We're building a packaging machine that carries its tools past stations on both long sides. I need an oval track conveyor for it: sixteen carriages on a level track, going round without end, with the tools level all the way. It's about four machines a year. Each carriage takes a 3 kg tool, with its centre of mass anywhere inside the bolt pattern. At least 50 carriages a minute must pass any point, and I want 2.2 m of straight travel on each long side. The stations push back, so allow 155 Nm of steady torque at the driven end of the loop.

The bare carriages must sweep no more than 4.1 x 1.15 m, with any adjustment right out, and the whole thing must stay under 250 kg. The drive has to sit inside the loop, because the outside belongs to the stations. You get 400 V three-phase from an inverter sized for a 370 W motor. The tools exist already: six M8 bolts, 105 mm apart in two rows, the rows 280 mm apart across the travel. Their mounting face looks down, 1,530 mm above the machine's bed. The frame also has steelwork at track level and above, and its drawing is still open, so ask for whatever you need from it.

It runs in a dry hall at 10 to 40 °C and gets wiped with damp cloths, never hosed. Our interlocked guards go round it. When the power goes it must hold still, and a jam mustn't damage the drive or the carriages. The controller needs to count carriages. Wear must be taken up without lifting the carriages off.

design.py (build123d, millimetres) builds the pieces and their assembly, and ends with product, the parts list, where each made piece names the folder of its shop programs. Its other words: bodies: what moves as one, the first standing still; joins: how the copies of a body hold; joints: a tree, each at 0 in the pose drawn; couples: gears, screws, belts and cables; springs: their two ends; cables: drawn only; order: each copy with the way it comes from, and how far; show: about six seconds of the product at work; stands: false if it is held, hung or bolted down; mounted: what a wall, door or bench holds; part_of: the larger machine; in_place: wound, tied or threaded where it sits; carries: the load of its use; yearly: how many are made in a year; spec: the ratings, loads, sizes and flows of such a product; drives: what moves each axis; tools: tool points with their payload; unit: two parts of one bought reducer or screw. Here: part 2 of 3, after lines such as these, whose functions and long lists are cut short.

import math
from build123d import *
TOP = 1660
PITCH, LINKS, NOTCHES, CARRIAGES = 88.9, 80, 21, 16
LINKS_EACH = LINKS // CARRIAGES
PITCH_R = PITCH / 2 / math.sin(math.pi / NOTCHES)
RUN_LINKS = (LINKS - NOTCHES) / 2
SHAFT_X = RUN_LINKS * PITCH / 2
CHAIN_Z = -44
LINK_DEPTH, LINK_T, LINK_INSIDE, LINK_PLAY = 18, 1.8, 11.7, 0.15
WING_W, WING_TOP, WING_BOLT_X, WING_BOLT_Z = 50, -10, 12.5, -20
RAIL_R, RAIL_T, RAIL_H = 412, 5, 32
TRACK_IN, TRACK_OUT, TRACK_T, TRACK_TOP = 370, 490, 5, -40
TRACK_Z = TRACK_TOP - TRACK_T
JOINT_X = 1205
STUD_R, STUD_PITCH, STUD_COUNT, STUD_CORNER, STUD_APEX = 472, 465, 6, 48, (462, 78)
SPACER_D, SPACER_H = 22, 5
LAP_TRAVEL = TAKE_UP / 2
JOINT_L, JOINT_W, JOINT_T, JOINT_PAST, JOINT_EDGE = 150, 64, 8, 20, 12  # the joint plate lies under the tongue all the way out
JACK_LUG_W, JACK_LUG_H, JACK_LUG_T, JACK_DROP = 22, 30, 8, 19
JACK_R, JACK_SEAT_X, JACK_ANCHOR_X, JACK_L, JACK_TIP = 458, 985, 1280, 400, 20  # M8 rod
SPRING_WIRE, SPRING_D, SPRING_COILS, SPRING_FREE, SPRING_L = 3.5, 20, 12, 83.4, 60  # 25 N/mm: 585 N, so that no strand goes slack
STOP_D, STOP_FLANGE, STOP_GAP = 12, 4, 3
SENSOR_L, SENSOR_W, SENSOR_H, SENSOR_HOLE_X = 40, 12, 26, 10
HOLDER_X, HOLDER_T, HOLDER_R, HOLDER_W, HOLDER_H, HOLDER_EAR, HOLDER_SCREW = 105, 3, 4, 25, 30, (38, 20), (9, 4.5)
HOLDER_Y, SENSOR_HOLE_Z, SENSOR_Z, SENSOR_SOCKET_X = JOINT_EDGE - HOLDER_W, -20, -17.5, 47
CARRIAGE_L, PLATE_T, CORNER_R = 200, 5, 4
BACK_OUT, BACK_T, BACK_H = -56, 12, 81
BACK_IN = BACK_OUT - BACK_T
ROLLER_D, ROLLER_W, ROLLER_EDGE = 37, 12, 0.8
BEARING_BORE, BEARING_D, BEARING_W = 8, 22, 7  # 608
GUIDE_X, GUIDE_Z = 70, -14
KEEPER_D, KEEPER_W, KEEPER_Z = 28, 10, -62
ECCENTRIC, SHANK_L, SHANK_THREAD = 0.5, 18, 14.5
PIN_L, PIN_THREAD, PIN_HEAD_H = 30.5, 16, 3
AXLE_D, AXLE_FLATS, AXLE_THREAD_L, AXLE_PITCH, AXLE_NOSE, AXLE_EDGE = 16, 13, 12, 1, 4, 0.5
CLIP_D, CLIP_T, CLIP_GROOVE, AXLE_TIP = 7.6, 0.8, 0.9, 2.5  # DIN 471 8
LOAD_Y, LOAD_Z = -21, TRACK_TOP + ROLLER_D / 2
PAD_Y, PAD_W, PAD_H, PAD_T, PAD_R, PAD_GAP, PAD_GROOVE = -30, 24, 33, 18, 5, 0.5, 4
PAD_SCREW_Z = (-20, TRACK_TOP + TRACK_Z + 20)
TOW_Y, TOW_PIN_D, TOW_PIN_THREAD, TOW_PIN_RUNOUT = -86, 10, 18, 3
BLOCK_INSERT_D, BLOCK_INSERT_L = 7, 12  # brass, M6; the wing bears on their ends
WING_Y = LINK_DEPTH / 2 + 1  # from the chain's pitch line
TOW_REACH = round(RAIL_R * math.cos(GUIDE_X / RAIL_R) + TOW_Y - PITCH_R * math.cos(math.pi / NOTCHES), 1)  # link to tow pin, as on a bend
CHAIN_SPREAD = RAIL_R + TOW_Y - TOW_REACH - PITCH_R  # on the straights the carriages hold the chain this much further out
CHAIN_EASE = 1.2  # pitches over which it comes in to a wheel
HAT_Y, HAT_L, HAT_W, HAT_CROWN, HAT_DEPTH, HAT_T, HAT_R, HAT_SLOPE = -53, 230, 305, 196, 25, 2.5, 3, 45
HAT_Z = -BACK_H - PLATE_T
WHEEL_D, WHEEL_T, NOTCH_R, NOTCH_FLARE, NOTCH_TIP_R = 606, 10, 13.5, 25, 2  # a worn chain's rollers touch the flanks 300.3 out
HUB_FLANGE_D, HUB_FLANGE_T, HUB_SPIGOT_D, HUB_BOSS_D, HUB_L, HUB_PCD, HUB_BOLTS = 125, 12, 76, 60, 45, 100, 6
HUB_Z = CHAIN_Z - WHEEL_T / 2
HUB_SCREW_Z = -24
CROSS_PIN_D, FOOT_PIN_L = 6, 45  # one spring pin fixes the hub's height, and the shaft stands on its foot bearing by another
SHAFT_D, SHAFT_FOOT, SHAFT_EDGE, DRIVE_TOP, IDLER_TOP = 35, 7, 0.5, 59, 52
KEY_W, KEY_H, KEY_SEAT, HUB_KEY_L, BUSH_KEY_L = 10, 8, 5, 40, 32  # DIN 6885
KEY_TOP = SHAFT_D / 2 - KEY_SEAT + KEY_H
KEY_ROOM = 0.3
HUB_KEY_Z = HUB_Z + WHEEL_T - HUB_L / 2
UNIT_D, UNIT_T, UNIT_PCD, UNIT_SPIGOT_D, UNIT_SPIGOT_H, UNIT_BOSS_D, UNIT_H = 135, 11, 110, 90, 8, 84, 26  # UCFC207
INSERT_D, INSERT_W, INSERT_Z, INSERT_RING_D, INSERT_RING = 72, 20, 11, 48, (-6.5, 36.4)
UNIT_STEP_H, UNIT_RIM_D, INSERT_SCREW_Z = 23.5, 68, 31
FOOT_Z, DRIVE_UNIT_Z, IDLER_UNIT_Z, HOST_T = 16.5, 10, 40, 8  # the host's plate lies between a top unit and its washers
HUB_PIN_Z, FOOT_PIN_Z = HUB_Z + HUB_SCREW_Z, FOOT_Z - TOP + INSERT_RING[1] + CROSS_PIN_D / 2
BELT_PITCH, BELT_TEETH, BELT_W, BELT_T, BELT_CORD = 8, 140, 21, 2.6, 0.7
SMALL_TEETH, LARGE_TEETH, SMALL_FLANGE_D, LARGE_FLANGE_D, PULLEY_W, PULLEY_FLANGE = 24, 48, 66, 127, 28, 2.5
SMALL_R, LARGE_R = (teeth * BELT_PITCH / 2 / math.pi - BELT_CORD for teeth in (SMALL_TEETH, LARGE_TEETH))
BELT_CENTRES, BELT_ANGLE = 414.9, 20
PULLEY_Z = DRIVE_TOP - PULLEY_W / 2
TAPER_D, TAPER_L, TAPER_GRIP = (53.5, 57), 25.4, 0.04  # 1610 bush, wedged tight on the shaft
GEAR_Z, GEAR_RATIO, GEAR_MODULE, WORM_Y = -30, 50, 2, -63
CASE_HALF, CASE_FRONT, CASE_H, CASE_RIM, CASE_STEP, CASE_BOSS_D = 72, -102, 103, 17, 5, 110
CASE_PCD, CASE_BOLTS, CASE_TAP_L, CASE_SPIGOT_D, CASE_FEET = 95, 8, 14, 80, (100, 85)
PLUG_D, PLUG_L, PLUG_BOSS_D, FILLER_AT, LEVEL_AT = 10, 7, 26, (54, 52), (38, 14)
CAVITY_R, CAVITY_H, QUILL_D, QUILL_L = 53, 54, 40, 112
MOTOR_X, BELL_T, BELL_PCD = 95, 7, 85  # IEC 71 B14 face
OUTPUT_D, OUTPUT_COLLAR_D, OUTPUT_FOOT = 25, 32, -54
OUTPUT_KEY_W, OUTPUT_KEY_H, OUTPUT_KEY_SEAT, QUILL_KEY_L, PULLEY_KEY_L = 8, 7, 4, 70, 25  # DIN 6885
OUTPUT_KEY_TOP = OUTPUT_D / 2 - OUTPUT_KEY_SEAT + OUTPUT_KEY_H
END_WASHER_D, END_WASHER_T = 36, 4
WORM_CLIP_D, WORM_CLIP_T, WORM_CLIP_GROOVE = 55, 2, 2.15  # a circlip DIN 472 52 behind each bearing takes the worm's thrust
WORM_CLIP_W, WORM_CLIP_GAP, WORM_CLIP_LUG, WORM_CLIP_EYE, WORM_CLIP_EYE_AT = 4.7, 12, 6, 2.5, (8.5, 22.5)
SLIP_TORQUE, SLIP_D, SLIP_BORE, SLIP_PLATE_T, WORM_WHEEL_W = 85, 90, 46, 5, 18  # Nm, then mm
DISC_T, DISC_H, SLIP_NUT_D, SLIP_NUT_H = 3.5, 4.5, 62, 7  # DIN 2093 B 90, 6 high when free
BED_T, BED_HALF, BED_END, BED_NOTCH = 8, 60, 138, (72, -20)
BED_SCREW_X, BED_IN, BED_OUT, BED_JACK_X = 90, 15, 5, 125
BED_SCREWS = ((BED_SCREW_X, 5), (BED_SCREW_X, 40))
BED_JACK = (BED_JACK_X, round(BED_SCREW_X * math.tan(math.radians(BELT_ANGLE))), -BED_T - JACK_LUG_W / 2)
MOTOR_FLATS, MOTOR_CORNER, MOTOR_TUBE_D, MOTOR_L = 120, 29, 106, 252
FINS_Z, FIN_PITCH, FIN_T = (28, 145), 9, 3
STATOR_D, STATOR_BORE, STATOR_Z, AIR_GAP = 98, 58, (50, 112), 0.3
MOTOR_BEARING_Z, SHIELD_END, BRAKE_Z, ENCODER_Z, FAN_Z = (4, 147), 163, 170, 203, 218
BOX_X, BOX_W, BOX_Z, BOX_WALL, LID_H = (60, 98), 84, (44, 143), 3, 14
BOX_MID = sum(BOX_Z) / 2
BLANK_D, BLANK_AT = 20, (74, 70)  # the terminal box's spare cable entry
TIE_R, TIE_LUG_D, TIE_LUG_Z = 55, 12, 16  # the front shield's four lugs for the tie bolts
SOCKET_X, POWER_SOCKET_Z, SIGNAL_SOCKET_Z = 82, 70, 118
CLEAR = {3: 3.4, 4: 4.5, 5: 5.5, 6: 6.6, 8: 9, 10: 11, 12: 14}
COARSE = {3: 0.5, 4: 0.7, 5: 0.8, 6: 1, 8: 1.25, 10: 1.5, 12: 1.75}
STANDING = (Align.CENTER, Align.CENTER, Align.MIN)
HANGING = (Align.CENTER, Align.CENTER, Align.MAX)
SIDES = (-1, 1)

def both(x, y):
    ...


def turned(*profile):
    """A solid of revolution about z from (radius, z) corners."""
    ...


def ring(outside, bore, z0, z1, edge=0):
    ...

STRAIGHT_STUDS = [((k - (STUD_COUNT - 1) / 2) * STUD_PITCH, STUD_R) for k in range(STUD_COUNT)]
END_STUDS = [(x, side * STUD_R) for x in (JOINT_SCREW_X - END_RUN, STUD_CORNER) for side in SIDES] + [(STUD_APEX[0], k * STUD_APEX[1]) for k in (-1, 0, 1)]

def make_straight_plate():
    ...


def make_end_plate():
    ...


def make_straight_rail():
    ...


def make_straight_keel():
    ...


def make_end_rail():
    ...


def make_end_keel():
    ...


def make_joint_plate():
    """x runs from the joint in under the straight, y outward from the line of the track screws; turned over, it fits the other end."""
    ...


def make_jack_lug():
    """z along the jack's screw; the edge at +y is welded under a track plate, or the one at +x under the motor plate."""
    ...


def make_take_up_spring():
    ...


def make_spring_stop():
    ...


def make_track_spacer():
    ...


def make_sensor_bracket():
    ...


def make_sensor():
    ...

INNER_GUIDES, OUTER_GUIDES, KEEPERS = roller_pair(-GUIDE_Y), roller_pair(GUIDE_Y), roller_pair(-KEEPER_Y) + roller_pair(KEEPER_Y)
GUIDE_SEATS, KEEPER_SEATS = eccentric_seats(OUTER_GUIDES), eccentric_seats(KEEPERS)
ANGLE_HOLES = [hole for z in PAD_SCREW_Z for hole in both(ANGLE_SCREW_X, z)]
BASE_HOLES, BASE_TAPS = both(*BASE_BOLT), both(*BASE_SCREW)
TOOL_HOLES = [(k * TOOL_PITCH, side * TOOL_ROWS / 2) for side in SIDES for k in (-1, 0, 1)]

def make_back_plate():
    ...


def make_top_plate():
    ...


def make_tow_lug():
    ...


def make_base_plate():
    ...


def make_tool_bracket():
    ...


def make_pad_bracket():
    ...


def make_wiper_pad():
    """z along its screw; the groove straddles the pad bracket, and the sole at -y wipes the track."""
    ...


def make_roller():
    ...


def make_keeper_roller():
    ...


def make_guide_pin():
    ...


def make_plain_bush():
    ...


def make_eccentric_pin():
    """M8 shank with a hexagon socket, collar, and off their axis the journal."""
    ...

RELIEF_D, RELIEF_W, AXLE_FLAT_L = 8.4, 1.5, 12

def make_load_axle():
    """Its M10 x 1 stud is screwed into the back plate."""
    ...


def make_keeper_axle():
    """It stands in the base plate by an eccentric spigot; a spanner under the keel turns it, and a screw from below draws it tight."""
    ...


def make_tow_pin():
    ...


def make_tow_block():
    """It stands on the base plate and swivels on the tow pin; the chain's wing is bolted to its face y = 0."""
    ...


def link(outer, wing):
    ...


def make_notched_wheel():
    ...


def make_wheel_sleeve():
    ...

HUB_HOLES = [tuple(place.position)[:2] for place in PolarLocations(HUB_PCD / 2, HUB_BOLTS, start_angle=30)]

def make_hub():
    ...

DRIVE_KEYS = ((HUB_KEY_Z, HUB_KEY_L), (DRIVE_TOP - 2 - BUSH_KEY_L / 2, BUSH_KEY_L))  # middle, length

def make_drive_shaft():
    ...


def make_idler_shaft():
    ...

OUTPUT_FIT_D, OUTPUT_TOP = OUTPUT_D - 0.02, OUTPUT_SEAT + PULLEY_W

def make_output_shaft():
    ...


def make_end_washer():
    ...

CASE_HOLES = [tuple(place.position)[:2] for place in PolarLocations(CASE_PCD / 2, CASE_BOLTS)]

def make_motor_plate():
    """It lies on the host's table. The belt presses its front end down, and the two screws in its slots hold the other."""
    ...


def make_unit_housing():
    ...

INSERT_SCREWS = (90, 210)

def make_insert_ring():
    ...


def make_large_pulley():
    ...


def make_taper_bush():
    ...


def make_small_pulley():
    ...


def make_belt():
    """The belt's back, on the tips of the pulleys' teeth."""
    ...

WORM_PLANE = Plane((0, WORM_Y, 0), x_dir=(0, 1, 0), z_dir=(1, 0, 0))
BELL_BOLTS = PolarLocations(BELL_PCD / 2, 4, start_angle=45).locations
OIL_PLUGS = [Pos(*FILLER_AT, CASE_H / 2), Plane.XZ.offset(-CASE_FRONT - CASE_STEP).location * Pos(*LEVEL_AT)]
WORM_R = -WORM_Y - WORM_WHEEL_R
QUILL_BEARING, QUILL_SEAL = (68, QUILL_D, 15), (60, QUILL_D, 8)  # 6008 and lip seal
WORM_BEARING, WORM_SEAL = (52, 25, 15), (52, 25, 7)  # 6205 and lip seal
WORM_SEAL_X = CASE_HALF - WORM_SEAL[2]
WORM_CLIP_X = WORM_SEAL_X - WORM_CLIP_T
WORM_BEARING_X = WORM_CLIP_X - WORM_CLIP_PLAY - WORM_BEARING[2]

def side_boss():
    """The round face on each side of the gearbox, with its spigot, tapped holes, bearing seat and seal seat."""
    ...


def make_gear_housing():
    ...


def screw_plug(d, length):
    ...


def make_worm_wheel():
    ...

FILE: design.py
DISC_Z = WORM_WHEEL_W / 2 + SLIP_PLATE_T


def make_slip_spring():
    return turned((SLIP_D / 2, 0), (SLIP_D / 2, DISC_T), (SLIP_BORE / 2, DISC_H), (SLIP_BORE / 2, DISC_H - DISC_T))


def make_quill():
    with BuildPart() as part:
        add(ring(QUILL_D, OUTPUT_D, -QUILL_L / 2, QUILL_L / 2, 1))
        add(ring(SLIP_BORE, QUILL_D, -CAVITY_H / 2, CAVITY_H / 2))
        add(ring(SLIP_D, SLIP_BORE, -DISC_Z, -WORM_WHEEL_W / 2))
        Box(OUTPUT_KEY_TOP + KEY_ROOM, OUTPUT_KEY_W, QUILL_L, align=(Align.MIN, Align.CENTER, Align.CENTER), mode=Mode.SUBTRACT)
    return part.part


def make_worm():
    """z along its axis, from the mesh toward the motor, whose keyed shaft stands in its hollow end."""
    lead, turns, root, tip = math.pi * GEAR_MODULE, 6, WORM_R - 2.6, WORM_R + GEAR_MODULE
    with BuildPart() as thread:
        with BuildLine():
            Helix(lead, lead, WORM_R)
        with BuildSketch(Plane.XZ):
            Polygon((root - 0.5, -2.5), (tip, -0.65), (tip, 0.65), (root - 0.5, 2.5), align=None)
        sweep(is_frenet=True)
    seat, end = WORM_BEARING_X, WORM_BEARING_X + WORM_BEARING[2]
    with BuildPart() as part:
        add(turned((0, -end), (12.5, -end), (12.5, -seat), (15, -seat), (15, 8 - seat), (root, 14 - seat), (root, seat - 14), (15, seat - 8), (15, seat),
                   (12.5, seat), (12.5, MOTOR_X - 4), (7, MOTOR_X - 4), (7, MOTOR_X - 32), (0, MOTOR_X - 32)))
        with Locations((0, 0, MOTOR_X - 18)):
            Box(9.3, 5, 28, align=(Align.MIN, Align.CENTER, Align.CENTER), mode=Mode.SUBTRACT)
        with Locations(*[(0, 0, (k - turns / 2) * lead) for k in range(turns)]):
            add(thread.part, rotation=(0, 0, 180))
    return part.part


def make_worm_circlip():
    with BuildPart() as part:
        with BuildSketch():
            Circle(WORM_CLIP_D / 2)
            Circle(WORM_CLIP_D / 2 - WORM_CLIP_W, mode=Mode.SUBTRACT)
            with Locations(*both(*WORM_CLIP_EYE_AT)):
                Circle(WORM_CLIP_LUG / 2)
                Circle(WORM_CLIP_EYE / 2, mode=Mode.SUBTRACT)
            Rectangle(WORM_CLIP_GAP, WORM_CLIP_D, align=(Align.CENTER, Align.MIN), mode=Mode.SUBTRACT)
        extrude(amount=WORM_CLIP_T)
    return part.part


# ---------------------------------------------------------------- bought: brake motor

MOTOR_BEARING = (40, 17, 12)  # 6203
LEAD_X, LEAD_Y = 44, 5  # brake and encoder leads pass the rear shield here
WAYS_Z = (BOX_Z[0] + 7, BOX_Z[1] - 8)  # slots in the terminal box's floor
PROTECTOR_AT = (35, -10, STATOR_Z[1] + 19.5)  # on the winding's rear end turns
BOARD_Z, TERMINAL_PITCH, TERMINAL_H, RECTIFIER_AT, EARTH_AT = BOX_MID - 8, 14, 20, (22, BOX_MID + 22), (-26, 62)
BLANK_PLACE = Pos(BLANK_AT[0], BOX_W / 2, BLANK_AT[1]) * Rot(-90, 0, 0)
LID_SCREWS = [(side * (BOX_W / 2 - 7), z) for side in SIDES for z in (BOX_Z[0] + 7, BOX_Z[1] - 7)]


def motor_outline(inset=0):
    with BuildSketch(mode=Mode.PRIVATE) as outline:
        Rectangle(MOTOR_FLATS - 2 * inset, MOTOR_FLATS - 2 * inset)
        chamfer(outline.vertices(), MOTOR_CORNER - 0.6 * inset)
        fillet(outline.vertices(), 16 - inset)
    return outline.sketch


def make_motor_housing():
    length = FINS_Z[1] - FINS_Z[0]
    with BuildPart() as part:
        with BuildSketch(Plane.XY.offset(FINS_Z[0])):
            add(motor_outline())
            with PolarLocations(MOTOR_FLATS / 2, 3, start_angle=90, angular_range=270), GridLocations(0, FIN_PITCH, 1, 8):
                Rectangle(42, FIN_PITCH - FIN_T, mode=Mode.SUBTRACT)
            Circle(MOTOR_TUBE_D / 2)
            Circle(STATOR_D / 2, mode=Mode.SUBTRACT)
        extrude(amount=length)
        with BuildSketch(Plane.YZ.offset(MOTOR_FLATS / 2 - 6)):  # terminal box
            with Locations((0, BOX_MID)):
                RectangleRounded(BOX_W, BOX_Z[1] - BOX_Z[0], 6)
        extrude(amount=BOX_X[1] - MOTOR_FLATS / 2 + 6)
        with BuildSketch(Plane.YZ.offset(BOX_X[0])):
            with Locations((0, BOX_MID)):
                Rectangle(BOX_W - 2 * BOX_WALL, BOX_Z[1] - BOX_Z[0] - 2 * BOX_WALL)
            with Locations(*LID_SCREWS):
                Rectangle(10, 10, mode=Mode.SUBTRACT)
        extrude(amount=BOX_X[1], mode=Mode.SUBTRACT)
        with Locations(Plane.YZ.offset(BOX_X[1])), Locations(*LID_SCREWS):
            Hole(4 / 2, 12)
        with Locations(Plane.YZ.offset(STATOR_D / 2 + 5)), Locations(*[(0, z) for z in WAYS_Z]):
            Box(26, 8, 22, mode=Mode.SUBTRACT)
        with Locations(Plane.YZ.offset(BOX_X[0])), Locations(EARTH_AT):
            Hole(4 / 2, 10)
        with Locations(BLANK_PLACE):
            Hole(BLANK_D / 2, BOX_WALL)
        for z, d in ((POWER_SOCKET_Z, 20), (SIGNAL_SOCKET_Z, 12)):
            with Locations(Plane.XZ.offset(BOX_W / 2)), Locations((SOCKET_X, z)):
                Hole(d / 2, BOX_WALL)
    return part.part


def make_terminal_lid():
    with BuildPart() as part:
        with BuildSketch(Plane.YZ.offset(BOX_X[1])):
            with Locations((0, BOX_MID)):
                RectangleRounded(BOX_W + 2, BOX_Z[1] - BOX_Z[0] + 2, 7)
        extrude(amount=LID_H)
        fillet(part.edges().group_by(Axis.X)[-1], 3)
        with Locations((BOX_X[1], 0, BOX_MID)):
            Box(2 * (LID_H - BOX_WALL), BOX_W - 26, BOX_Z[1] - BOX_Z[0] - 2 * BOX_WALL, mode=Mode.SUBTRACT)
        with Locations(Plane.YZ.offset(BOX_X[1] + LID_H)), Locations(*LID_SCREWS):
            CounterBoreHole(CLEAR[4] / 2, 4, 4)
    return part.part


def make_front_shield():
    z0, z1 = MOTOR_BEARING_Z[0], MOTOR_BEARING_Z[0] + MOTOR_BEARING[2]
    with BuildPart() as part:
        add(turned((9, -2.5), (35, -2.5), (35, 0), (52.5, 0), (52.5, 9), (51, 12), (56, FINS_Z[0]), (STATOR_D / 2, FINS_Z[0]), (STATOR_D / 2, FINS_Z[0] + 3),
                   (46, FINS_Z[0] + 3), (46, 12), (25, 12), (25, z1), (20, z1), (20, z0), (16, z0), (16, z0 - 1), (9, z0 - 1)))
        with Locations(*BELL_BOLTS):
            Hole(6 / 2, 12)
        with Locations((0, 0, TIE_LUG_Z)), PolarLocations(TIE_R, 4, start_angle=45):
            Cylinder(TIE_LUG_D / 2, FINS_Z[0] - TIE_LUG_Z, align=STANDING)
            add(hexagon(7, 3), rotation=(180, 0, 0))
    return part.part


def make_rear_shield():
    z1 = MOTOR_BEARING_Z[1] + MOTOR_BEARING[2]
    with BuildPart() as part:
        add(turned((20, FINS_Z[1]), (25, FINS_Z[1]), (25, z1 - 4), (STATOR_D / 2, z1 - 4), (STATOR_D / 2, FINS_Z[1]), (MOTOR_TUBE_D / 2, FINS_Z[1]),
                   (MOTOR_TUBE_D / 2, SHIELD_END), (16, SHIELD_END), (16, z1), (20, z1)))
        with Locations(*[(LEAD_X, side * LEAD_Y, SHIELD_END) for side in SIDES]):
            Hole(4)
    return part.part


def make_stator():
    """The slotted pack without its winding."""
    with BuildPart() as part:
        with BuildSketch(Plane.XY.offset(STATOR_Z[0])):
            Circle(STATOR_D / 2)
            Circle(STATOR_BORE / 2, mode=Mode.SUBTRACT)
            with PolarLocations(36, 24):
                Rectangle(10, 4, mode=Mode.SUBTRACT)
        extrude(amount=STATOR_Z[1] - STATOR_Z[0])
    return part.part


def make_winding():
    with BuildPart() as part:
        with Locations((0, 0, sum(STATOR_Z) / 2)), PolarLocations(36, 24):
            Box(10, 4, STATOR_Z[1] - STATOR_Z[0] + 16)
        with BuildSketch(Plane.XZ):
            with Locations((36.5, STATOR_Z[0] - 10), (36.5, STATOR_Z[1] + 10)):
                RectangleRounded(13, 16, 5)
        revolve(axis=Axis.Z)
    return part.part


def make_rotor():
    front, rear, core = MOTOR_BEARING_Z[0] + MOTOR_BEARING[2], MOTOR_BEARING_Z[1], STATOR_BORE / 2 - AIR_GAP
    with BuildPart() as part:
        add(turned((0, -30), (7, -30), (7, 0), (8.5, 0), (8.5, front), (11, front), (11, STATOR_Z[0]), (core, STATOR_Z[0]), (core, STATOR_Z[1]),
                   (11, STATOR_Z[1]), (11, rear), (8.5, rear), (8.5, SHIELD_END), (7.5, SHIELD_END), (7.5, FAN_Z + 24), (0, FAN_Z + 24)))
        with Locations((6.5, 0, -17)):  # key 5 x 5
            Box(5, 5, 22)
    return part.part


def make_brake():
    with BuildPart() as part:
        add(ring(80, 24, BRAKE_Z, BRAKE_Z + 6))
        add(ring(72, 24, BRAKE_Z + 6, BRAKE_Z + 7))
        add(ring(80, 24, BRAKE_Z + 7, ENCODER_Z - 2, 1))
        with Locations((0, 0, SHIELD_END)), PolarLocations(36, 3, start_angle=60):
            Cylinder(3.5, BRAKE_Z - SHIELD_END, align=STANDING)
    return part.part


def make_encoder_head():
    with BuildPart() as part:
        add(ring(70, 41, ENCODER_Z - 2, ENCODER_Z + 9))
        Box(40, 30, 2 * MOTOR_L, align=(Align.MIN, Align.CENTER, Align.CENTER), mode=Mode.INTERSECT)
    return part.part


def make_fan():
    with BuildPart() as part:
        add(ring(92, 15, FAN_Z, FAN_Z + 2))
        add(ring(26, 15, FAN_Z, FAN_Z + 24))
        with Locations((0, 0, FAN_Z)), PolarLocations(32, 9):
            Box(40, 2, 20, align=STANDING)
    return part.part


def make_fan_cowl():
    length, wall = MOTOR_L - FINS_Z[1], 1.5
    with BuildPart() as room:
        with BuildSketch(Plane.XY.offset(FINS_Z[1])):
            add(motor_outline(wall))
        extrude(amount=length - wall)
        fillet(room.edges().group_by(Axis.Z)[-1], 14 - wall)
    with BuildPart() as part:
        with BuildSketch(Plane.XY.offset(FINS_Z[1])):
            add(motor_outline())
        extrude(amount=length)
        fillet(part.edges().group_by(Axis.Z)[-1], 14)
        add(room.part, mode=Mode.SUBTRACT)
        with Locations(*[(x, y, MOTOR_L) for x in range(-35, 36, 10) for y in range(-35, 36, 10) if math.hypot(x, y) < 45]):  # air inlet
            Box(7, 7, 4 * wall, mode=Mode.SUBTRACT)
    return part.part


def make_terminal_board():
    with BuildPart() as part:
        Box(44, 28, 10, align=STANDING)
        with GridLocations(TERMINAL_PITCH, TERMINAL_PITCH, 3, 2):
            Cylinder(2, TERMINAL_H, align=STANDING)
            Cylinder(4, 13, align=STANDING)
        with Locations((0, TERMINAL_PITCH / 2, 13)):  # star bridge
            Box(2 * TERMINAL_PITCH, 7, 1, align=STANDING)
    return part.part


def socket(d, pins):
    """A keyed panel socket: thread through the wall at -z, shell and contacts outside."""
    with BuildPart() as part:
        Cylinder(d / 2, 6, align=HANGING)
        with BuildSketch():
            RegularPolygon(d * 0.65, 6)
        extrude(amount=3)
        add(ring(d, d - 3, 3, 14))
        with Locations((0, 0, 3)):
            with PolarLocations(d / 5, pins):
                Cylinder(d / 24, 8, align=STANDING)
            with Locations((d / 2 - 1.5, 0)):
                Box(1.5, 1.5, 11, align=STANDING)
    return part.part


# ---------------------------------------------------------------- standard parts

def cap_screw(d, length):
    head, key = {3: (5.5, 2.5), 4: (7, 3), 5: (8.5, 4), 6: (10, 5), 8: (13, 6), 10: (16, 8), 12: (18, 10)}[d]
    with BuildPart() as part:
        add(turned((0, -length), (d / 2 - 0.6, -length), (d / 2, 0.6 - length), (d / 2, 0), (head / 2, 0), (head / 2, 0.9 * d), (head / 2 - 0.09 * d, d), (0, d)))
        with BuildSketch(Plane.XY.offset(d)):
            RegularPolygon(key / 2, 6, major_radius=False)
        extrude(amount=-0.55 * d, mode=Mode.SUBTRACT)
    return part.part


def button_screw(length, flange=False):
    """ISO 7380 M6."""
    with BuildPart() as part:
        add(turned((0, -length), (3, -length), (3, 0), (5.25, 0), (5.25, 0.5), (4.2, 2.1), (2.4, 3.3), (0, 3.3)))
        if flange:
            Cylinder(13.6 / 2, 1.2, align=STANDING)
        with BuildSketch(Plane.XY.offset(3.3)):
            RegularPolygon(2, 6, major_radius=False)
        extrude(amount=-2, mode=Mode.SUBTRACT)
    return part.part


def hexagon(flats, height, flange=0):
    with BuildPart(mode=Mode.PRIVATE) as part:
        with BuildSketch():
            RegularPolygon(flats / 2, 6, major_radius=False)
        extrude(amount=height)
        if flange:
            Cylinder(flange / 2, 1.6, align=STANDING)
    return part.part


def hex_bolt(d, length, head):
    with BuildPart() as part:
        add(head)
        Cylinder(d / 2, length, align=HANGING)
    return part.part


def nut(d, body, collar=None):
    with BuildPart() as part:
        add(body)
        if collar:
            Cylinder(collar[0] / 2, collar[1], align=STANDING)
        Hole(d / 2)
    return part.part


def set_screw(d, length):
    with BuildPart() as part:
        Cylinder(d / 2, length, align=HANGING)
        chamfer(part.edges().sort_by(Axis.Z)[0], 0.6)
        with BuildSketch():
            RegularPolygon(d / 4, 6, major_radius=False)
        extrude(amount=-d / 2, mode=Mode.SUBTRACT)
    return part.part


def make_circlip():
    with BuildPart() as part:
        with BuildSketch():
            with Locations((-0.3, 0)):
                Circle(5)
            with Locations((5.2, 0)):
                Rectangle(3, 5.6)
            Circle(CLIP_D / 2, mode=Mode.SUBTRACT)
            Rectangle(8, 0.8, align=(Align.MIN, Align.CENTER), mode=Mode.SUBTRACT)
            with Locations((5.3, -1.6), (5.3, 1.6)):
                Circle(0.6, mode=Mode.SUBTRACT)
        extrude(amount=CLIP_T)
    return part.part


def key(width, height, length, square_top=False):
    """Form A, or AB. It lies along z, with its seat on x = 0."""
    with BuildPart() as part:
        with BuildSketch(Plane.YZ):
            SlotOverall(length, width, rotation=90)
            if square_top:
                Rectangle(width, length / 2, align=(Align.CENTER, Align.MIN))
        extrude(amount=height)
    return part.part


def spring_pin(length):
    """ISO 8752, as it sits, with its slit closed."""
    return ring(CROSS_PIN_D, 0.6 * CROSS_PIN_D, -length / 2, length / 2, 0.4)


def bearing_rings(outside, bore, width):
    split_d = bore + 0.32 * (outside - bore)
    return ring(split_d, bore, 0, width), ring(outside, split_d + 0.1, 0, width)


# ---------------------------------------------------------------- the run of chain and carriages

def on_oval(along, radius, straight, bend):
    """The point so far clockwise from the middle of the far straight; straight and bend are their lengths in the unit of along."""
    half, along = divmod(along + straight / 2, straight + bend)
    turn = max(along - straight, 0) / bend * math.pi
    x = (min(along / straight, 1) * 2 - 1) * SHAFT_X + radius * math.sin(turn)
    return complex(x, radius * math.cos(turn)) * (-1) ** int(half)


def chord(a, b):
    """Middle and direction of the line from a to b."""
    return (a + b) / 2, (b - a) / abs(b - a)


def pin_at(links):
    """A chain pin that has run so many pitches; it eases in to the pitch circle as it meets a wheel."""
    to_bend = RUN_LINKS / 2 - abs((links + LINKS / 4) % (LINKS / 2) - LINKS / 4)
    spread = CHAIN_SPREAD * min(max((to_bend + 0.5) / CHAIN_EASE, 0), 1)
    return on_oval(links, PITCH_R + spread, RUN_LINKS, NOTCHES / 2)


def link_pose(links):
    return chord(pin_at(links - 0.5), pin_at(links + 0.5))


def carriage_pose(links):
    """The carriage that hangs on that link by its tow pin, turned so that both pairs of guide rollers are on the rail."""
    middle, way = link_pose(links)
    pin = middle + 1j * TOW_REACH * way
    along = links / LINKS * (4 * SHAFT_X + 2 * math.pi * RAIL_R)
    for _ in range(12):
        at, heading = chord(*(on_oval(along + end * GUIDE_X, RAIL_R, 2 * SHAFT_X, math.pi * RAIL_R) for end in SIDES))
        along -= ((at - pin) / heading).real
    return at, heading


def degrees_of(way):
    return math.degrees(math.atan2(way.imag, way.real))


def level(pose, z=0):
    at, way = pose
    return Location((at.real, at.imag, TOP + z), degrees_of(way))


FIRST_LINK = -10  # link 1 tows carriage 1, on the far straight beside the gearbox
LINK_AT = [FIRST_LINK + n for n in range(LINKS)]
TOWING = [at for at in LINK_AT if at % LINKS_EACH == 0]
CARRIAGE_PLACES = [level(carriage_pose(at)) for at in TOWING]
TOW_PLACES = [level(link_pose(at)) for at in TOWING]
LINK_KINDS = {"Outer wing link": (True, True), "Inner wing link": (False, True), "Outer link": (True, False), "Inner link": (False, False)}
LINK_KIND = [next(name for name, kind in LINK_KINDS.items() if kind == (at % 2 == 1, at in TOWING)) for at in LINK_AT]

UP, DOWN, OUTWARD, INWARD, AHEAD = Rot(0, 0, 0), Rot(180, 0, 0), Rot(-90, 0, 0), Rot(90, 0, 0), Rot(0, 90, 0)
TRACK_SIDES = [Location((0, 0, TOP + TRACK_Z), turn) for turn in (0, 180)]
TRACK_ENDS = [side * Pos(SHAFT_X, 0) for side in TRACK_SIDES]
JOINTS = [side * Pos(x, y, -JOINT_T / 2) * Rot(0, 180 * (x > 0), 0) for side in TRACK_SIDES for x, y in both(JOINT_X, STUD_R)]
JOINT_SCREWS = [side * Pos(*STRAIGHT_STUDS[end], TRACK_T) for side in TRACK_SIDES for end in (0, -1)]
HOLDER = JOINTS[0] * Pos(HOLDER_X, 0, -JOINT_T / 2)
JACKS = [TRACK_SIDES[0] * Pos(0, -side * JACK_R, -JACK_DROP) * Plane.YZ.location for side in SIDES]  # far, then near; z along the rod
STOP_X = JACK_SEAT_X + SPRING_L
JACK_NUT_H = 6.8  # ISO 4032 M8
JACK_NUTS = (STOP_X + STOP_FLANGE, STOP_X + STOP_FLANGE + JACK_NUT_H, JACK_ANCHOR_X - JACK_NUT_H, JACK_ANCHOR_X + JACK_LUG_T)
TAIL_NUTS = [JACK_SEAT_X - JACK_LUG_T - LAP_TRAVEL - n * JACK_NUT_H for n in (1, 2)]  # locked against each other
FRAME_SCREWS = [place * Pos(x, y, TRACK_T) for places, holes in ((TRACK_SIDES, STRAIGHT_STUDS[1:-1]), (TRACK_ENDS, END_STUDS)) for place in places for x, y in holes]
SHAFTS = [Pos(side * SHAFT_X, 0, TOP) * Rot(0, 0, 90 + 90 * side) for side in SIDES]  # drive, then idler; each has a notch toward the other
HUBS = [shaft * Pos(0, 0, HUB_Z) for shaft in SHAFTS]
FOOT_UNITS = [shaft * Pos(0, 0, FOOT_Z - TOP) for shaft in SHAFTS]
TOP_UNITS = [shaft * Pos(0, 0, z) * DOWN for shaft, z in zip(SHAFTS, (DRIVE_UNIT_Z, IDLER_UNIT_Z))]
UNITS = FOOT_UNITS + TOP_UNITS
UNIT_BOLTS = PolarLocations(UNIT_PCD / 2, 4, start_angle=45).locations
BELT = SHAFTS[0] * Pos(0, 0, PULLEY_Z) * Rot(0, 0, BELT_ANGLE)
GEARBOX = Pos((BELT * Pos(BELT_CENTRES, 0, GEAR_Z - PULLEY_Z)).position)
BED = GEARBOX * Pos(0, 0, -CASE_H / 2)
BELT_JACK = BED * Pos(*BED_JACK) * Plane.YZ.location
WORM = GEARBOX * WORM_PLANE.location
MOTOR = WORM * Pos(0, 0, MOTOR_X)

# On a carriage. Each roller's z points away from the plate that carries it.
GUIDE_STUDS = [Pos(x, y, -PLATE_T) * Rot(0, 0, 180 * (x < 0)) * DOWN for x, y in GUIDE_SEATS]
KEEPER_STUDS = [Pos(x, y, -BACK_H) * Rot(0, 0, 180 * (x < 0)) for x, y in KEEPERS]
ROLLERS = [Pos(x, y, GUIDE_Z) * DOWN for x, y in INNER_GUIDES + OUTER_GUIDES] + [Pos(0, LOAD_Y, LOAD_Z) * OUTWARD]
KEEPER_ROLLERS = [Pos(x, y, KEEPER_Z) for x, y in KEEPERS]
CLIPPED = ROLLERS[2:] + KEEPER_ROLLERS
PAD_BRACKETS = [Pos(side * CARRIAGE_L / 2, BACK_OUT, z) * Rot(0, 90 + 90 * side, 0) for z in PAD_SCREW_Z for side in SIDES]
PADS = [Plane((side * CARRIAGE_L / 2, PAD_Y, z), x_dir=(0, side * up, 0), z_dir=(side, 0, 0)).location for z, up in zip(PAD_SCREW_Z, (1, -1)) for side in SIDES]
HAT_BOLTS = [(Pos(x, y, -BACK_H), PLATE_T + HAT_T) for x, y in BASE_HOLES] + [(Pos(x, y + HAT_Y, HAT_Z - HAT_DEPTH), HAT_T) for x, y in TOOL_HOLES]
LOCK_NUTS = [*[Pos(x, y) for x, y in INNER_GUIDES + GUIDE_SEATS], Pos(0, TOW_Y), *[bolt * Pos(0, 0, -grip) * DOWN for bolt, grip in HAT_BOLTS]]


def on_each(hosts, piece, *places):
    return [host * place * piece for host in hosts for place in places or [UP]]


def on_carriages(piece, *places):
    return on_each(CARRIAGE_PLACES, piece, *places)


def chain_links(name):
    return on_each([level(link_pose(at), CHAIN_Z) for at, kind in zip(LINK_AT, LINK_KIND) if kind == name], link(*LINK_KINDS[name]))


if __name__ == "__main__":
    roller_inner, roller_outer = bearing_rings(BEARING_D, BEARING_BORE, BEARING_W)
    quill_inner, quill_outer = bearing_rings(*QUILL_BEARING)
    worm_inner, worm_outer = bearing_rings(*WORM_BEARING)
    motor_inner, motor_outer = bearing_rings(*MOTOR_BEARING)
    jack_lug, jack_nut = make_jack_lug(), nut(8, hexagon(13, JACK_NUT_H))
    washer_m12 = ring(24, 13, 0, 2.5)
    assembly = Compound(children=[
        *on_each(TRACK_SIDES, make_straight_plate()),  # Straight plate
        *on_each(TRACK_SIDES, make_straight_rail(), Pos(0, RAIL_R, TRACK_T)),  # Straight rail
        *on_each(TRACK_SIDES, make_straight_keel(), Pos(0, RAIL_R) * DOWN),  # Straight keel
        *on_each(TRACK_ENDS, make_end_plate()),  # End plate
        *on_each(TRACK_ENDS, make_end_rail(), Pos(0, 0, TRACK_T)),  # End rail
        *on_each(TRACK_ENDS, make_end_keel(), DOWN),  # End keel
        *on_each(JOINTS, make_joint_plate()),  # Joint plate
        *on_each(JOINT_SCREWS + FRAME_SCREWS, make_track_spacer()),  # Track spacer
        *on_each(JOINT_SCREWS, cap_screw(10, 30), Pos(0, 0, SPACER_H)),  # Joint screw
        *on_each(FRAME_SCREWS, cap_screw(10, 25), Pos(0, 0, SPACER_H)),  # Track screw
        *on_each(JACKS, jack_lug, Pos(0, 0, JACK_SEAT_X - JACK_LUG_T), Pos(0, 0, JACK_ANCHOR_X)),  # Jack lug
        *on_each(JACKS, Cylinder(8 / 2, JACK_L, align=HANGING), Pos(0, 0, JACK_ANCHOR_X + JACK_TIP)),  # Jack rod
        *on_each(JACKS, make_take_up_spring(), Pos(0, 0, JACK_SEAT_X)),  # Take up spring
        *on_each(JACKS, make_spring_stop(), Pos(0, 0, STOP_X) * DOWN),  # Spring stop
        *on_each(JACKS, jack_nut, *[Pos(0, 0, x) for x in JACK_NUTS]),  # Jack nut
        *on_each(JACKS, jack_nut, *[Pos(0, 0, x) for x in TAIL_NUTS]),  # Tail nut
        HOLDER * make_sensor_bracket(),  # Sensor bracket-1
        *on_each([HOLDER], cap_screw(5, 10), *[Pos(x, y, -HOLDER_T) * DOWN for x, y in both(*HOLDER_SCREW)]),  # Sensor bracket screw
        HOLDER * Pos(0, HOLDER_Y - SENSOR_W / 2, SENSOR_Z) * make_sensor(),  # Carriage sensor-1
        *on_each([HOLDER], cap_screw(3, 16), *[Pos(x, HOLDER_Y - SENSOR_W, z) * INWARD for x, z in both(SENSOR_HOLE_X, SENSOR_HOLE_Z)]),  # Sensor screw
        HOLDER * Pos(SENSOR_SOCKET_X, HOLDER_Y + HOLDER_T, SENSOR_HOLE_Z) * OUTWARD * socket(12, 4),  # Sensor socket-1

        *on_carriages(make_back_plate(), Pos(0, BACK_OUT)),  # Back plate
        *on_carriages(make_top_plate()),  # Top plate
        *on_carriages(make_tow_lug(), Pos(0, TOW_Y)),  # Tow lug
        *on_carriages(make_base_plate(), Pos(0, 0, -BACK_H)),  # Base plate
        *on_carriages(make_tool_bracket(), Pos(0, HAT_Y, HAT_Z)),  # Tool bracket
        *on_carriages(hex_bolt(8, 20, hexagon(13, 8, 18)), *[bolt for bolt, _ in HAT_BOLTS]),  # Flange bolt
        *on_carriages(cap_screw(5, 8), *[Pos(x, y, HAT_Z - HAT_T) * DOWN for x, y in BASE_TAPS]),  # Base screw
        *on_carriages(nut(8, hexagon(13, 7, 18), (12, 9.4)), *LOCK_NUTS),  # Lock nut
        *on_carriages(make_roller(), *ROLLERS),  # Roller
        *on_carriages(roller_outer, *[roller * Pos(0, 0, -BEARING_W / 2) for roller in ROLLERS]),  # Roller bearing outer
        *on_carriages(roller_inner, *[roller * Pos(0, 0, -BEARING_W / 2) for roller in ROLLERS]),  # Roller bearing inner
        *on_carriages(make_keeper_roller(), *KEEPER_ROLLERS),  # Keeper roller
        *on_carriages(roller_outer, *[roller * Pos(0, 0, -BEARING_W / 2) for roller in KEEPER_ROLLERS]),  # Keeper bearing outer
        *on_carriages(roller_inner, *[roller * Pos(0, 0, -BEARING_W / 2) for roller in KEEPER_ROLLERS]),  # Keeper bearing inner
        *on_carriages(make_guide_pin(), *[Pos(x, y, GUIDE_Z - BEARING_W / 2) for x, y in INNER_GUIDES]),  # Guide pin
        *on_carriages(make_plain_bush(), *[Pos(x, y, -PLATE_T) for x, y in INNER_GUIDES]),  # Plain bush
        *on_carriages(make_eccentric_pin(), *GUIDE_STUDS),  # Eccentric pin
        *on_carriages(make_load_axle(), Pos(0, BACK_OUT, LOAD_Z) * OUTWARD),  # Load axle
        *on_carriages(make_keeper_axle(), *KEEPER_STUDS),  # Keeper axle
        *on_carriages(hex_bolt(6, 10, hexagon(10, 6.6, 14.2)), *[Pos(x, y, HAT_Z) * DOWN for x, y in KEEPER_SEATS]),  # Keeper screw
        *on_carriages(make_circlip(), *[roller * Pos(0, 0, BEARING_W / 2 + 0.05) for roller in CLIPPED]),  # Circlip
        *on_carriages(make_pad_bracket(), *PAD_BRACKETS),  # Pad bracket
        *on_carriages(button_screw(20), *[Pos(x, BACK_IN, z) * INWARD for x, z in ANGLE_HOLES]),  # Bracket screw
        *on_carriages(make_wiper_pad(), *PADS),  # Wiper pad
        *on_carriages(button_screw(20, flange=True), *[pad * Pos(0, 0, PAD_T - PAD_GROOVE) for pad in PADS]),  # Pad screw
        *on_carriages(make_tow_pin(), Pos(0, TOW_Y, -PLATE_T)),  # Tow pin

        *on_each(TOW_PLACES, make_tow_block(), Pos(0, WING_Y, -BACK_H)),  # Tow block

        *on_each(TOW_PLACES, ring(BLOCK_INSERT_D, 6, -BLOCK_INSERT_L, 0), *[Pos(x, WING_Y, z) * INWARD for x, z in both(WING_BOLT_X, WING_BOLT_Z)]),  # Block insert
        *on_each(TOW_PLACES, hex_bolt(6, 12, hexagon(10, 4)), *[Pos(x, WING_Y - LINK_T, z) * INWARD for x, z in both(WING_BOLT_X, WING_BOLT_Z)]),  # Wing bolt
        *chain_links("Outer wing link"),  # Outer wing link
        *chain_links("Inner wing link"),  # Inner wing link
        *chain_links("Outer link"),  # Outer link
        *chain_links("Inner link"),  # Inner link

        SHAFTS[0] * make_drive_shaft(),  # Drive shaft-1
        SHAFTS[1] * make_idler_shaft(),  # Idler shaft-1
        *on_each(HUBS, make_hub()),  # Hub
        *on_each(HUBS, make_notched_wheel()),  # Notched wheel
        *on_each(HUBS, make_wheel_sleeve(), *[Pos(x, y) for x, y in HUB_HOLES]),  # Wheel sleeve
        *on_each(HUBS, ring(20, 10.5, 0, 2), *[Pos(x, y, WHEEL_T) for x, y in HUB_HOLES]),  # Wheel washer
        *on_each(HUBS, hex_bolt(10, 25, hexagon(16, 6.4)), *[Pos(x, y, WHEEL_T + 2) for x, y in HUB_HOLES]),  # Wheel bolt
        *on_each(SHAFTS, key(KEY_W, KEY_H, HUB_KEY_L), Pos(KEY_TOP - KEY_H, 0, HUB_KEY_Z)),  # Hub key
        *on_each(HUBS, set_screw(8, 10), Pos(KEY_TOP + 10, 0, HUB_SCREW_Z) * AHEAD),  # Hub screw
        *on_each(SHAFTS, spring_pin(HUB_BOSS_D), Pos(0, 0, HUB_PIN_Z) * OUTWARD),  # Hub pin
        *on_each(SHAFTS, spring_pin(FOOT_PIN_L), Pos(0, 0, FOOT_PIN_Z) * OUTWARD),  # Foot pin
        *on_each(UNITS, make_unit_housing()),  # Flange unit
        *on_each(UNITS, ring(INSERT_D, INSERT_RING_D + 0.1, INSERT_Z - INSERT_W / 2, INSERT_Z + INSERT_W / 2)),  # Insert outer
        *on_each(UNITS, make_insert_ring()),  # Insert inner
        *on_each(UNITS, set_screw(8, 8), *[Rot(0, 0, angle) * Pos(SHAFT_D / 2 + 8, 0, INSERT_SCREW_Z) * AHEAD for angle in INSERT_SCREWS]),  # Insert screw
        *on_each(FOOT_UNITS, washer_m12, *[bolt * Pos(0, 0, UNIT_T) for bolt in UNIT_BOLTS]),  # Unit washer
        *on_each(FOOT_UNITS, cap_screw(12, 30), *[bolt * Pos(0, 0, UNIT_T + 2.5) for bolt in UNIT_BOLTS]),  # Foot screw
        *on_each(TOP_UNITS, washer_m12, *[bolt * Pos(0, 0, -HOST_T) * DOWN for bolt in UNIT_BOLTS]),  # Unit washer
        *on_each(TOP_UNITS, hex_bolt(12, 35, hexagon(18, 7.5)), *[bolt * Pos(0, 0, -HOST_T - 2.5) * DOWN for bolt in UNIT_BOLTS]),  # Top unit screw
        *on_each(TOP_UNITS, nut(12, hexagon(18, 10.8)), *[bolt * Pos(0, 0, UNIT_T) * Rot(0, 0, 30) for bolt in UNIT_BOLTS]),  # Top unit nut

        SHAFTS[0] * Pos(0, 0, PULLEY_Z) * make_large_pulley(),  # Large pulley-1
        SHAFTS[0] * Pos(0, 0, PULLEY_Z) * make_taper_bush(),  # Taper bush-1
        *on_each(SHAFTS[:1], set_screw(10, 16), *[Pos(0, side * TAPER_D[0] / 2, DRIVE_TOP) for side in SIDES]),  # Bush screw
        SHAFTS[0] * Pos(KEY_TOP - KEY_H, 0, DRIVE_KEYS[1][0]) * key(KEY_W, KEY_H, BUSH_KEY_L),  # Bush key-1
        BELT * make_belt(),  # Belt-1
        GEARBOX * Pos(0, 0, PULLEY_Z - GEAR_Z) * make_small_pulley(),  # Small pulley-1
        GEARBOX * Pos(OUTPUT_KEY_TOP + 10, 0, PULLEY_Z - GEAR_Z) * AHEAD * set_screw(6, 10),  # Pulley screw-1
        GEARBOX * make_output_shaft(),  # Output shaft-1
        GEARBOX * Pos(OUTPUT_KEY_TOP - OUTPUT_KEY_H, 0) * key(OUTPUT_KEY_W, OUTPUT_KEY_H, QUILL_KEY_L),  # Quill key-1
        GEARBOX * Pos(OUTPUT_KEY_TOP - OUTPUT_KEY_H, 0, OUTPUT_TOP - PULLEY_KEY_L / 2) * key(OUTPUT_KEY_W, OUTPUT_KEY_H, PULLEY_KEY_L, square_top=True),  # Pulley key-1
        GEARBOX * DOWN * Pos(0, 0, QUILL_L / 2) * make_end_washer(),  # End washer-1
        GEARBOX * DOWN * Pos(0, 0, QUILL_L / 2 + END_WASHER_T) * cap_screw(10, 20),  # End screw-1
        BED * make_motor_plate(),  # Motor plate-1
        *on_each([BED], cap_screw(8, 20), *[Pos(x, y, -BED_T) * DOWN for x, y in CASE_HOLES]),  # Gearbox screw
        *on_each([BED], ring(20, 10.5, 0, 2), *[Pos(x, y) for x, y in BED_SCREWS]),  # Motor plate washer
        *on_each([BED], cap_screw(10, 25), *[Pos(x, y, 2) for x, y in BED_SCREWS]),  # Motor plate screw
        *on_each([BELT_JACK], jack_lug, Rot(0, 0, 90)),  # Jack lug
        *on_each([BELT_JACK], jack_nut, Pos(0, 0, -JACK_NUT_H), Pos(0, 0, JACK_LUG_T)),  # Jack nut
        BELT_JACK * Pos(0, 0, JACK_LUG_T + JACK_NUT_H + BED_OUT) * hex_bolt(8, 45, hexagon(13, 5.3)),  # Belt jack screw-1

        GEARBOX * make_gear_housing(),  # Gear housing-1
        GEARBOX * side_boss(),  # Gear cover-1
        GEARBOX * make_quill(),  # Quill-1
        GEARBOX * make_worm_wheel(),  # Worm wheel-1
        GEARBOX * ring(SLIP_D, SLIP_BORE, WORM_WHEEL_W / 2, DISC_Z),  # Slip plate-1
        GEARBOX * Pos(0, 0, DISC_Z) * make_slip_spring(),  # Slip spring-1
        GEARBOX * Pos(0, 0, DISC_Z + DISC_H) * ring(SLIP_NUT_D, SLIP_BORE, 0, SLIP_NUT_H),  # Slip nut-1
        *on_each([GEARBOX], screw_plug(PLUG_D, PLUG_L), *OIL_PLUGS),  # Oil plug
        *on_each([GEARBOX, GEARBOX * DOWN], quill_outer, Pos(0, 0, CAVITY_H / 2)),  # Quill bearing outer
        *on_each([GEARBOX, GEARBOX * DOWN], quill_inner, Pos(0, 0, CAVITY_H / 2)),  # Quill bearing inner
        *on_each([GEARBOX, GEARBOX * DOWN], ring(*QUILL_SEAL[:2], 0, QUILL_SEAL[2], 1), Pos(0, 0, CASE_H / 2 - QUILL_SEAL[2])),  # Quill seal
        WORM * make_worm(),  # Worm-1
        *on_each([WORM, WORM * DOWN], worm_outer, Pos(0, 0, WORM_BEARING_X)),  # Worm bearing outer
        *on_each([WORM, WORM * DOWN], worm_inner, Pos(0, 0, WORM_BEARING_X)),  # Worm bearing inner
        *on_each([WORM, WORM * DOWN], make_worm_circlip(), Pos(0, 0, WORM_CLIP_X)),  # Worm circlip
        WORM * Pos(0, 0, WORM_SEAL_X) * ring(*WORM_SEAL[:2], 0, WORM_SEAL[2], 1),  # Worm seal-1
        WORM * DOWN * Pos(0, 0, WORM_SEAL_X) * turned((0, 4), (22, 4), (22, 0), (26, 0), (26, 7), (0, 7)),  # Worm cap-1

        *on_each([MOTOR], hex_bolt(6, 16, hexagon(10, 4)), *[bolt * Pos(0, 0, -BELL_T) * DOWN for bolt in BELL_BOLTS]),  # Motor bolt
        MOTOR * make_front_shield(),  # Front shield-1
        MOTOR * make_motor_housing(),  # Motor housing-1
        MOTOR * make_rear_shield(),  # Rear shield-1
        MOTOR * make_stator(),  # Stator-1
        MOTOR * make_winding(),  # Winding-1
        MOTOR * Pos(*PROTECTOR_AT) * Box(8, 8, 3),  # Thermal protector-1
        MOTOR * make_rotor(),  # Rotor-1
        *on_each([MOTOR], motor_outer, *[Pos(0, 0, z) for z in MOTOR_BEARING_Z]),  # Motor bearing outer
        *on_each([MOTOR], motor_inner, *[Pos(0, 0, z) for z in MOTOR_BEARING_Z]),  # Motor bearing inner
        MOTOR * make_brake(),  # Brake-1
        MOTOR * ring(62, 15, SHIELD_END + 0.2, BRAKE_Z - 0.2),  # Brake disc-1
        MOTOR * ring(40, 15, ENCODER_Z, ENCODER_Z + 7),  # Encoder ring-1
        MOTOR * make_encoder_head(),  # Encoder head-1
        MOTOR * make_fan(),  # Fan-1
        MOTOR * make_fan_cowl(),  # Fan cowl-1
        MOTOR * make_terminal_lid(),  # Terminal lid-1
        MOTOR * BLANK_PLACE * screw_plug(BLANK_D, BOX_WALL),  # Blanking plug-1
        *on_each([MOTOR], cap_screw(4, 16), *[Pos(BOX_X[1] + LID_H - 4, y, z) * AHEAD for y, z in LID_SCREWS]),  # Lid screw
        MOTOR * Plane.YZ.offset(BOX_X[0]).location * Pos(0, BOARD_Z) * make_terminal_board(),  # Terminal board-1
        MOTOR * Plane.YZ.offset(BOX_X[0]).location * Pos(*RECTIFIER_AT) * Box(30, 18, 16, align=STANDING),  # Brake rectifier-1
        MOTOR * Pos(BOX_X[0], *EARTH_AT) * AHEAD * cap_screw(4, 8),  # Earth stud-1
        MOTOR * Pos(SOCKET_X, -BOX_W / 2, POWER_SOCKET_Z) * INWARD * socket(20, 6),  # Power socket-1
        MOTOR * Pos(SOCKET_X, -BOX_W / 2, SIGNAL_SOCKET_Z) * INWARD * socket(12, 6),  # Encoder socket-1
    ])


# ---------------------------------------------------------------- product

def copies(name, count, first=0):
    return [f"{name}-{first + n + 1}" for n in range(count)]


def of(k, name, each=1):
    """The copies on carriage k, shaft k or flange unit k, counted from 0."""
    return copies(name, each, k * each)


def point(place, *local):
    return list((place * Pos(*local)).position) if local else list(place.position)


def way(place, *local):
    return list((place * Pos(*local)).position - place.position)


def put(names, place, local, travel):
    return {"put": names, "from": way(place, *local), "travel": travel}


def thread(male, d, start, end, pitch=None):
    return {"male": male, "d": d, "pitch": pitch or COARSE[d], "from": start, "to": end}


def made(name, material, finish, **more):
    return {name: {"folder": name.lower().replace(" ", "_"), "material": material, "finish": finish, **more}}


def unit(name, parts):
    return {part: {"bought": name, "material": material, "finish": finish, "grams": grams} for part, (material, finish, grams) in parts.items()}


SHEET, BAR, STEEL, ALLOY = "stainless steel 304", "stainless steel 303", "steel", "aluminium"
BRIGHT, DARK, RED, SILVER = "stainless steel", "#55565a paint", "#d81824 paint", "#d9dadc paint"
GEARBOX_PARTS = unit(f"worm gearbox size 063, 50:1, 25 mm hollow shaft, IEC 71 B14 input, torque limiter set to {SLIP_TORQUE} Nm", {
    "Gear housing": (ALLOY, SILVER, 2900), "Gear cover": (ALLOY, SILVER, 400), "Quill": (STEEL, STEEL, 1000), "Worm wheel": ("bronze", "bronze", 900),
    "Slip plate": (STEEL, STEEL, 185), "Slip spring": ("spring steel", "blackened steel", 130), "Slip nut": (STEEL, STEEL, 75), "Oil plug": (STEEL, "zinc steel", 7),
    "Quill bearing outer": (STEEL, STEEL, 140), "Quill bearing inner": (STEEL, STEEL, 55), "Quill seal": ("rubber NBR", "black rubber", 18),
    "Worm": (STEEL, STEEL, 650), "Worm bearing outer": (STEEL, STEEL, 95), "Worm bearing inner": (STEEL, STEEL, 35),
    "Worm circlip": ("spring steel", "blackened steel", 11), "Worm seal": ("rubber NBR", "black rubber", 15), "Worm cap": ("rubber NBR", SILVER, 14)})
MOTOR_PARTS = unit("three-phase brake motor IEC 71 B14, 400 V 1.1 A 370 W 1400 rpm, 2 Nm brake, 24 V encoder, thermal protector", {
    "Front shield": (ALLOY, RED, 400), "Motor housing": (ALLOY, RED, 1300), "Rear shield": (ALLOY, RED, 250), "Stator": (STEEL, STEEL, 2030),
    "Winding": ("copper", "copper", 950), "Rotor": (STEEL, STEEL, 1700), "Motor bearing outer": (STEEL, STEEL, 48), "Motor bearing inner": (STEEL, STEEL, 17),
    "Brake": (STEEL, "zinc steel", 1050), "Brake disc": ("phenolic laminate", "brown plastic", 40), "Encoder ring": (STEEL, "blackened steel", 45),
    "Encoder head": ("PA6", "green plastic", 8), "Fan": ("PP", "black plastic", 35), "Fan cowl": (STEEL, RED, 630), "Terminal lid": (ALLOY, RED, 160),
    "Terminal board": ("bakelite", "brown plastic", 35), "Brake rectifier": ("PA6", "black plastic", 15),
    "Power socket": ("brass", "nickel", 30), "Encoder socket": ("brass", "nickel", 12), "Earth stud": ("brass", "brass", 2),
    "Thermal protector": ("PA6", "white plastic", 1), "Blanking plug": ("PA6", RED, 3)})
TYRE, TYRE_RED = "cast polyurethane tyre 60 Shore D, bonded on a sealed stainless bearing 608-2RS", "#d40f14 plastic"  # about 250 MPa
ROLLER_PARTS = unit(f"track roller {BEARING_BORE} x {ROLLER_D} x {ROLLER_W}, {TYRE}", {
    "Roller": ("TPU", TYRE_RED, 10), "Roller bearing outer": ("stainless steel 420", BRIGHT, 9), "Roller bearing inner": ("stainless steel 420", BRIGHT, 4)})
KEEPER_PARTS = unit(f"track roller {BEARING_BORE} x {KEEPER_D} x {KEEPER_W}, {TYRE}", {
    "Keeper roller": ("TPU", TYRE_RED, 3), "Keeper bearing outer": ("stainless steel 420", BRIGHT, 9), "Keeper bearing inner": ("stainless steel 420", BRIGHT, 4)})
FLANGE_UNIT_PARTS = unit("stainless round flange bearing unit, 35 mm, in the sizes of UCFC207", {
    "Flange unit": (SHEET, BRIGHT, 1320), "Insert outer": ("stainless steel 420", BRIGHT, 250), "Insert inner": ("stainless steel 420", BRIGHT, 230)})
PULLEY_PARTS = unit("timing pulley 48-8MGT-21 with taper bush 1610-35, nickel-plated", {"Large pulley": ("cast iron", "nickel", 1700), "Taper bush": ("cast iron", "nickel", 250)})
FLANGE_UNIT_PARTS["Insert inner"]["threads"] = [
    thread(False, 8, point(Rot(0, 0, angle), SHAFT_D / 2, 0, INSERT_SCREW_Z), point(Rot(0, 0, angle), INSERT_RING_D / 2, 0, INSERT_SCREW_Z)) for angle in INSERT_SCREWS]
PULLEY_PARTS["Large pulley"]["threads"] = [
    thread(False, 10, [0, side * TAPER_D[0] / 2, PULLEY_W / 2], [0, side * TAPER_D[0] / 2, PULLEY_W / 2 - 18]) for side in SIDES]
GEARBOX_PARTS["Gear housing"]["threads"] = [thread(False, 8, [x, y, -CASE_H / 2], [x, y, CASE_TAP_L - CASE_H / 2]) for x, y in CASE_HOLES]
MOTOR_PARTS["Front shield"]["threads"] = [thread(False, 6, point(bolt), point(bolt, 0, 0, 12)) for bolt in BELL_BOLTS]
MOTOR_PARTS["Motor housing"]["threads"] = [thread(False, 4, [BOX_X[1], y, z], [BOX_X[1] - 12, y, z]) for y, z in LID_SCREWS]

PIECES = {
    **made("Straight plate", SHEET, "#ece7d3 paint"),
    **made("End plate", SHEET, "#ece7d3 paint"),
    **made("Straight rail", SHEET, BRIGHT),
    **made("End rail", SHEET, BRIGHT),
    **made("Straight keel", SHEET, BRIGHT),
    **made("End keel", SHEET, BRIGHT),
    **made("Joint plate", SHEET, BRIGHT),
    **made("Jack lug", SHEET, BRIGHT),
    **made("Take up spring", "stainless spring steel 301", BRIGHT),
    **made("Spring stop", BAR, BRIGHT),
    **made("Track spacer", BAR, BRIGHT),
    **made("Sensor bracket", SHEET, BRIGHT),
    **made("Back plate", SHEET, BRIGHT, threads=[thread(False, 10, [0, 0, LOAD_Z], [0, -BACK_T, LOAD_Z], AXLE_PITCH)]),
    **made("Top plate", SHEET, BRIGHT),
    **made("Tow lug", SHEET, BRIGHT),
    **made("Base plate", SHEET, BRIGHT),
    **made("Tool bracket", SHEET, BRIGHT),
    **made("Guide pin", BAR, BRIGHT, threads=[thread(True, 8, [0, 0, PIN_L], [0, 0, PIN_L - PIN_THREAD])]),
    **made("Plain bush", BAR, BRIGHT),
    **made("Eccentric pin", BAR, BRIGHT, threads=[thread(True, 8, [0, 0, -SHANK_L], [0, 0, SHANK_THREAD - SHANK_L])]),
    **made("Load axle", BAR, BRIGHT, threads=[thread(True, 10, [0, 0, -RELIEF_W], [0, 0, -AXLE_THREAD_L], AXLE_PITCH)]),
    **made("Keeper axle", BAR, BRIGHT),
    **made("Pad bracket", SHEET, BRIGHT),
    **made("Wiper pad", "HDPE", "#2aa8f0 plastic"),
    **made("Tow pin", BAR, BRIGHT, threads=[thread(True, 8, [0, 0, TOW_PIN_THREAD], [0, 0, TOW_PIN_RUNOUT])]),
    **made("Tow block", "acetal (POM)", "black plastic"),
    **made("Drive shaft", SHEET, BRIGHT),
    **made("Idler shaft", SHEET, BRIGHT),
    **made("Hub", "steel C45", "nickel"),
    **made("Notched wheel", "acetal (POM)", "white plastic"),
    **made("Output shaft", "steel C45", "nickel"),
    **made("End washer", BAR, BRIGHT),
    **made("Wheel sleeve", BAR, BRIGHT),
    **made("Motor plate", SHEET, BRIGHT),
    **unit("stainless conveyor chain BS 4116, 3000 lbf, 88.9 pitch, 80 links, upright wing on every fifth", {
        "Outer wing link": (SHEET, DARK, 82), "Inner wing link": (SHEET, DARK, 160), "Outer link": (SHEET, DARK, 60), "Inner link": (SHEET, DARK, 138)}),
    **ROLLER_PARTS, **KEEPER_PARTS, **FLANGE_UNIT_PARTS, **PULLEY_PARTS, **GEARBOX_PARTS, **MOTOR_PARTS,
    "Small pulley": {"bought": "timing pulley 24-8MGT-21, hubless, bore 25 with keyway, nickel-plated", "material": STEEL, "finish": "nickel", "grams": 460,
                     "threads": [thread(False, 6, [OUTPUT_KEY_TOP + KEY_ROOM, 0, 0], [SMALL_R - 3, 0, 0])]},
    "Belt": {"bought": f"high-torque timing belt 8MGT-{BELT_PITCH * BELT_TEETH}-{BELT_W}, carbon cord, fabric-faced teeth", "material": "TPU", "finish": "black rubber", "grams": 70},
    "Carriage sensor": {"bought": "inductive proximity sensor 40 x 26 x 12, 24 V 10 mA, flush, factor 1, 5 mm range", "material": "PA6", "finish": "black plastic", "grams": 25},
    "Sensor socket": {"bought": "M12 panel connector, 4 pins, A-coded", "material": "brass", "finish": "nickel", "grams": 12,
                      "threads": [thread(True, 12, [0, 0, 0], [0, 0, -6], 1)]},
    "Pad screw": {"bought": "ISO 7380-2 M6x20 button screw with flange, A2", "material": SHEET, "finish": BRIGHT, "threads": [thread(True, 6, [0, 0, 0], [0, 0, -20])]},
    "Flange bolt": {"bought": "DIN 6921 M8x20 hexagon flange bolt, A2", "material": SHEET, "finish": BRIGHT, "threads": [thread(True, 8, [0, 0, 0], [0, 0, -20])]},
    "Keeper screw": {"bought": "DIN 6921 M6x10 hexagon flange bolt, A2", "material": SHEET, "finish": BRIGHT, "threads": [thread(True, 6, [0, 0, 0], [0, 0, -10])]},
    "Circlip": {"bought": "DIN 471 circlip 8 x 0.8, stainless", "material": "stainless spring steel 301", "finish": BRIGHT, "flexible": True},
    "Lock nut": {"bought": "DIN 6926 M8 flange lock nut, A2", "material": SHEET, "finish": BRIGHT, "threads": [thread(False, 8, [0, 0, 0], [0, 0, 9.4])]},
    **{name: {"bought": f"ISO 8752 spring pin {CROSS_PIN_D} x {length}, stainless", "material": "stainless spring steel 301", "finish": BRIGHT}
       for name, length in {"Hub pin": HUB_BOSS_D, "Foot pin": FOOT_PIN_L}.items()},
    "Block insert": {"bought": f"INSERT M6x{BLOCK_INSERT_L}"},
    **{name: {"bought": f"DIN 6885 parallel key {size}, stainless", "material": SHEET, "finish": BRIGHT}
       for name, size in {"Hub key": "A 10x8x40", "Bush key": "A 10x8x32", "Quill key": "A 8x7x70", "Pulley key": "AB 8x7x25"}.items()},
    **{name: {"bought": size, "finish": BRIGHT} for name, size in {
        "Wheel bolt": "ISO4017 M10x25", "Wheel washer": "ISO7089 M10", "Foot screw": "ISO4762 M12x30", "Top unit screw": "ISO4017 M12x35",
        "Hub screw": "ISO4026 M8x10", "Bush screw": "ISO4026 M10x16", "Pulley screw": "ISO4026 M6x10"}.items()},
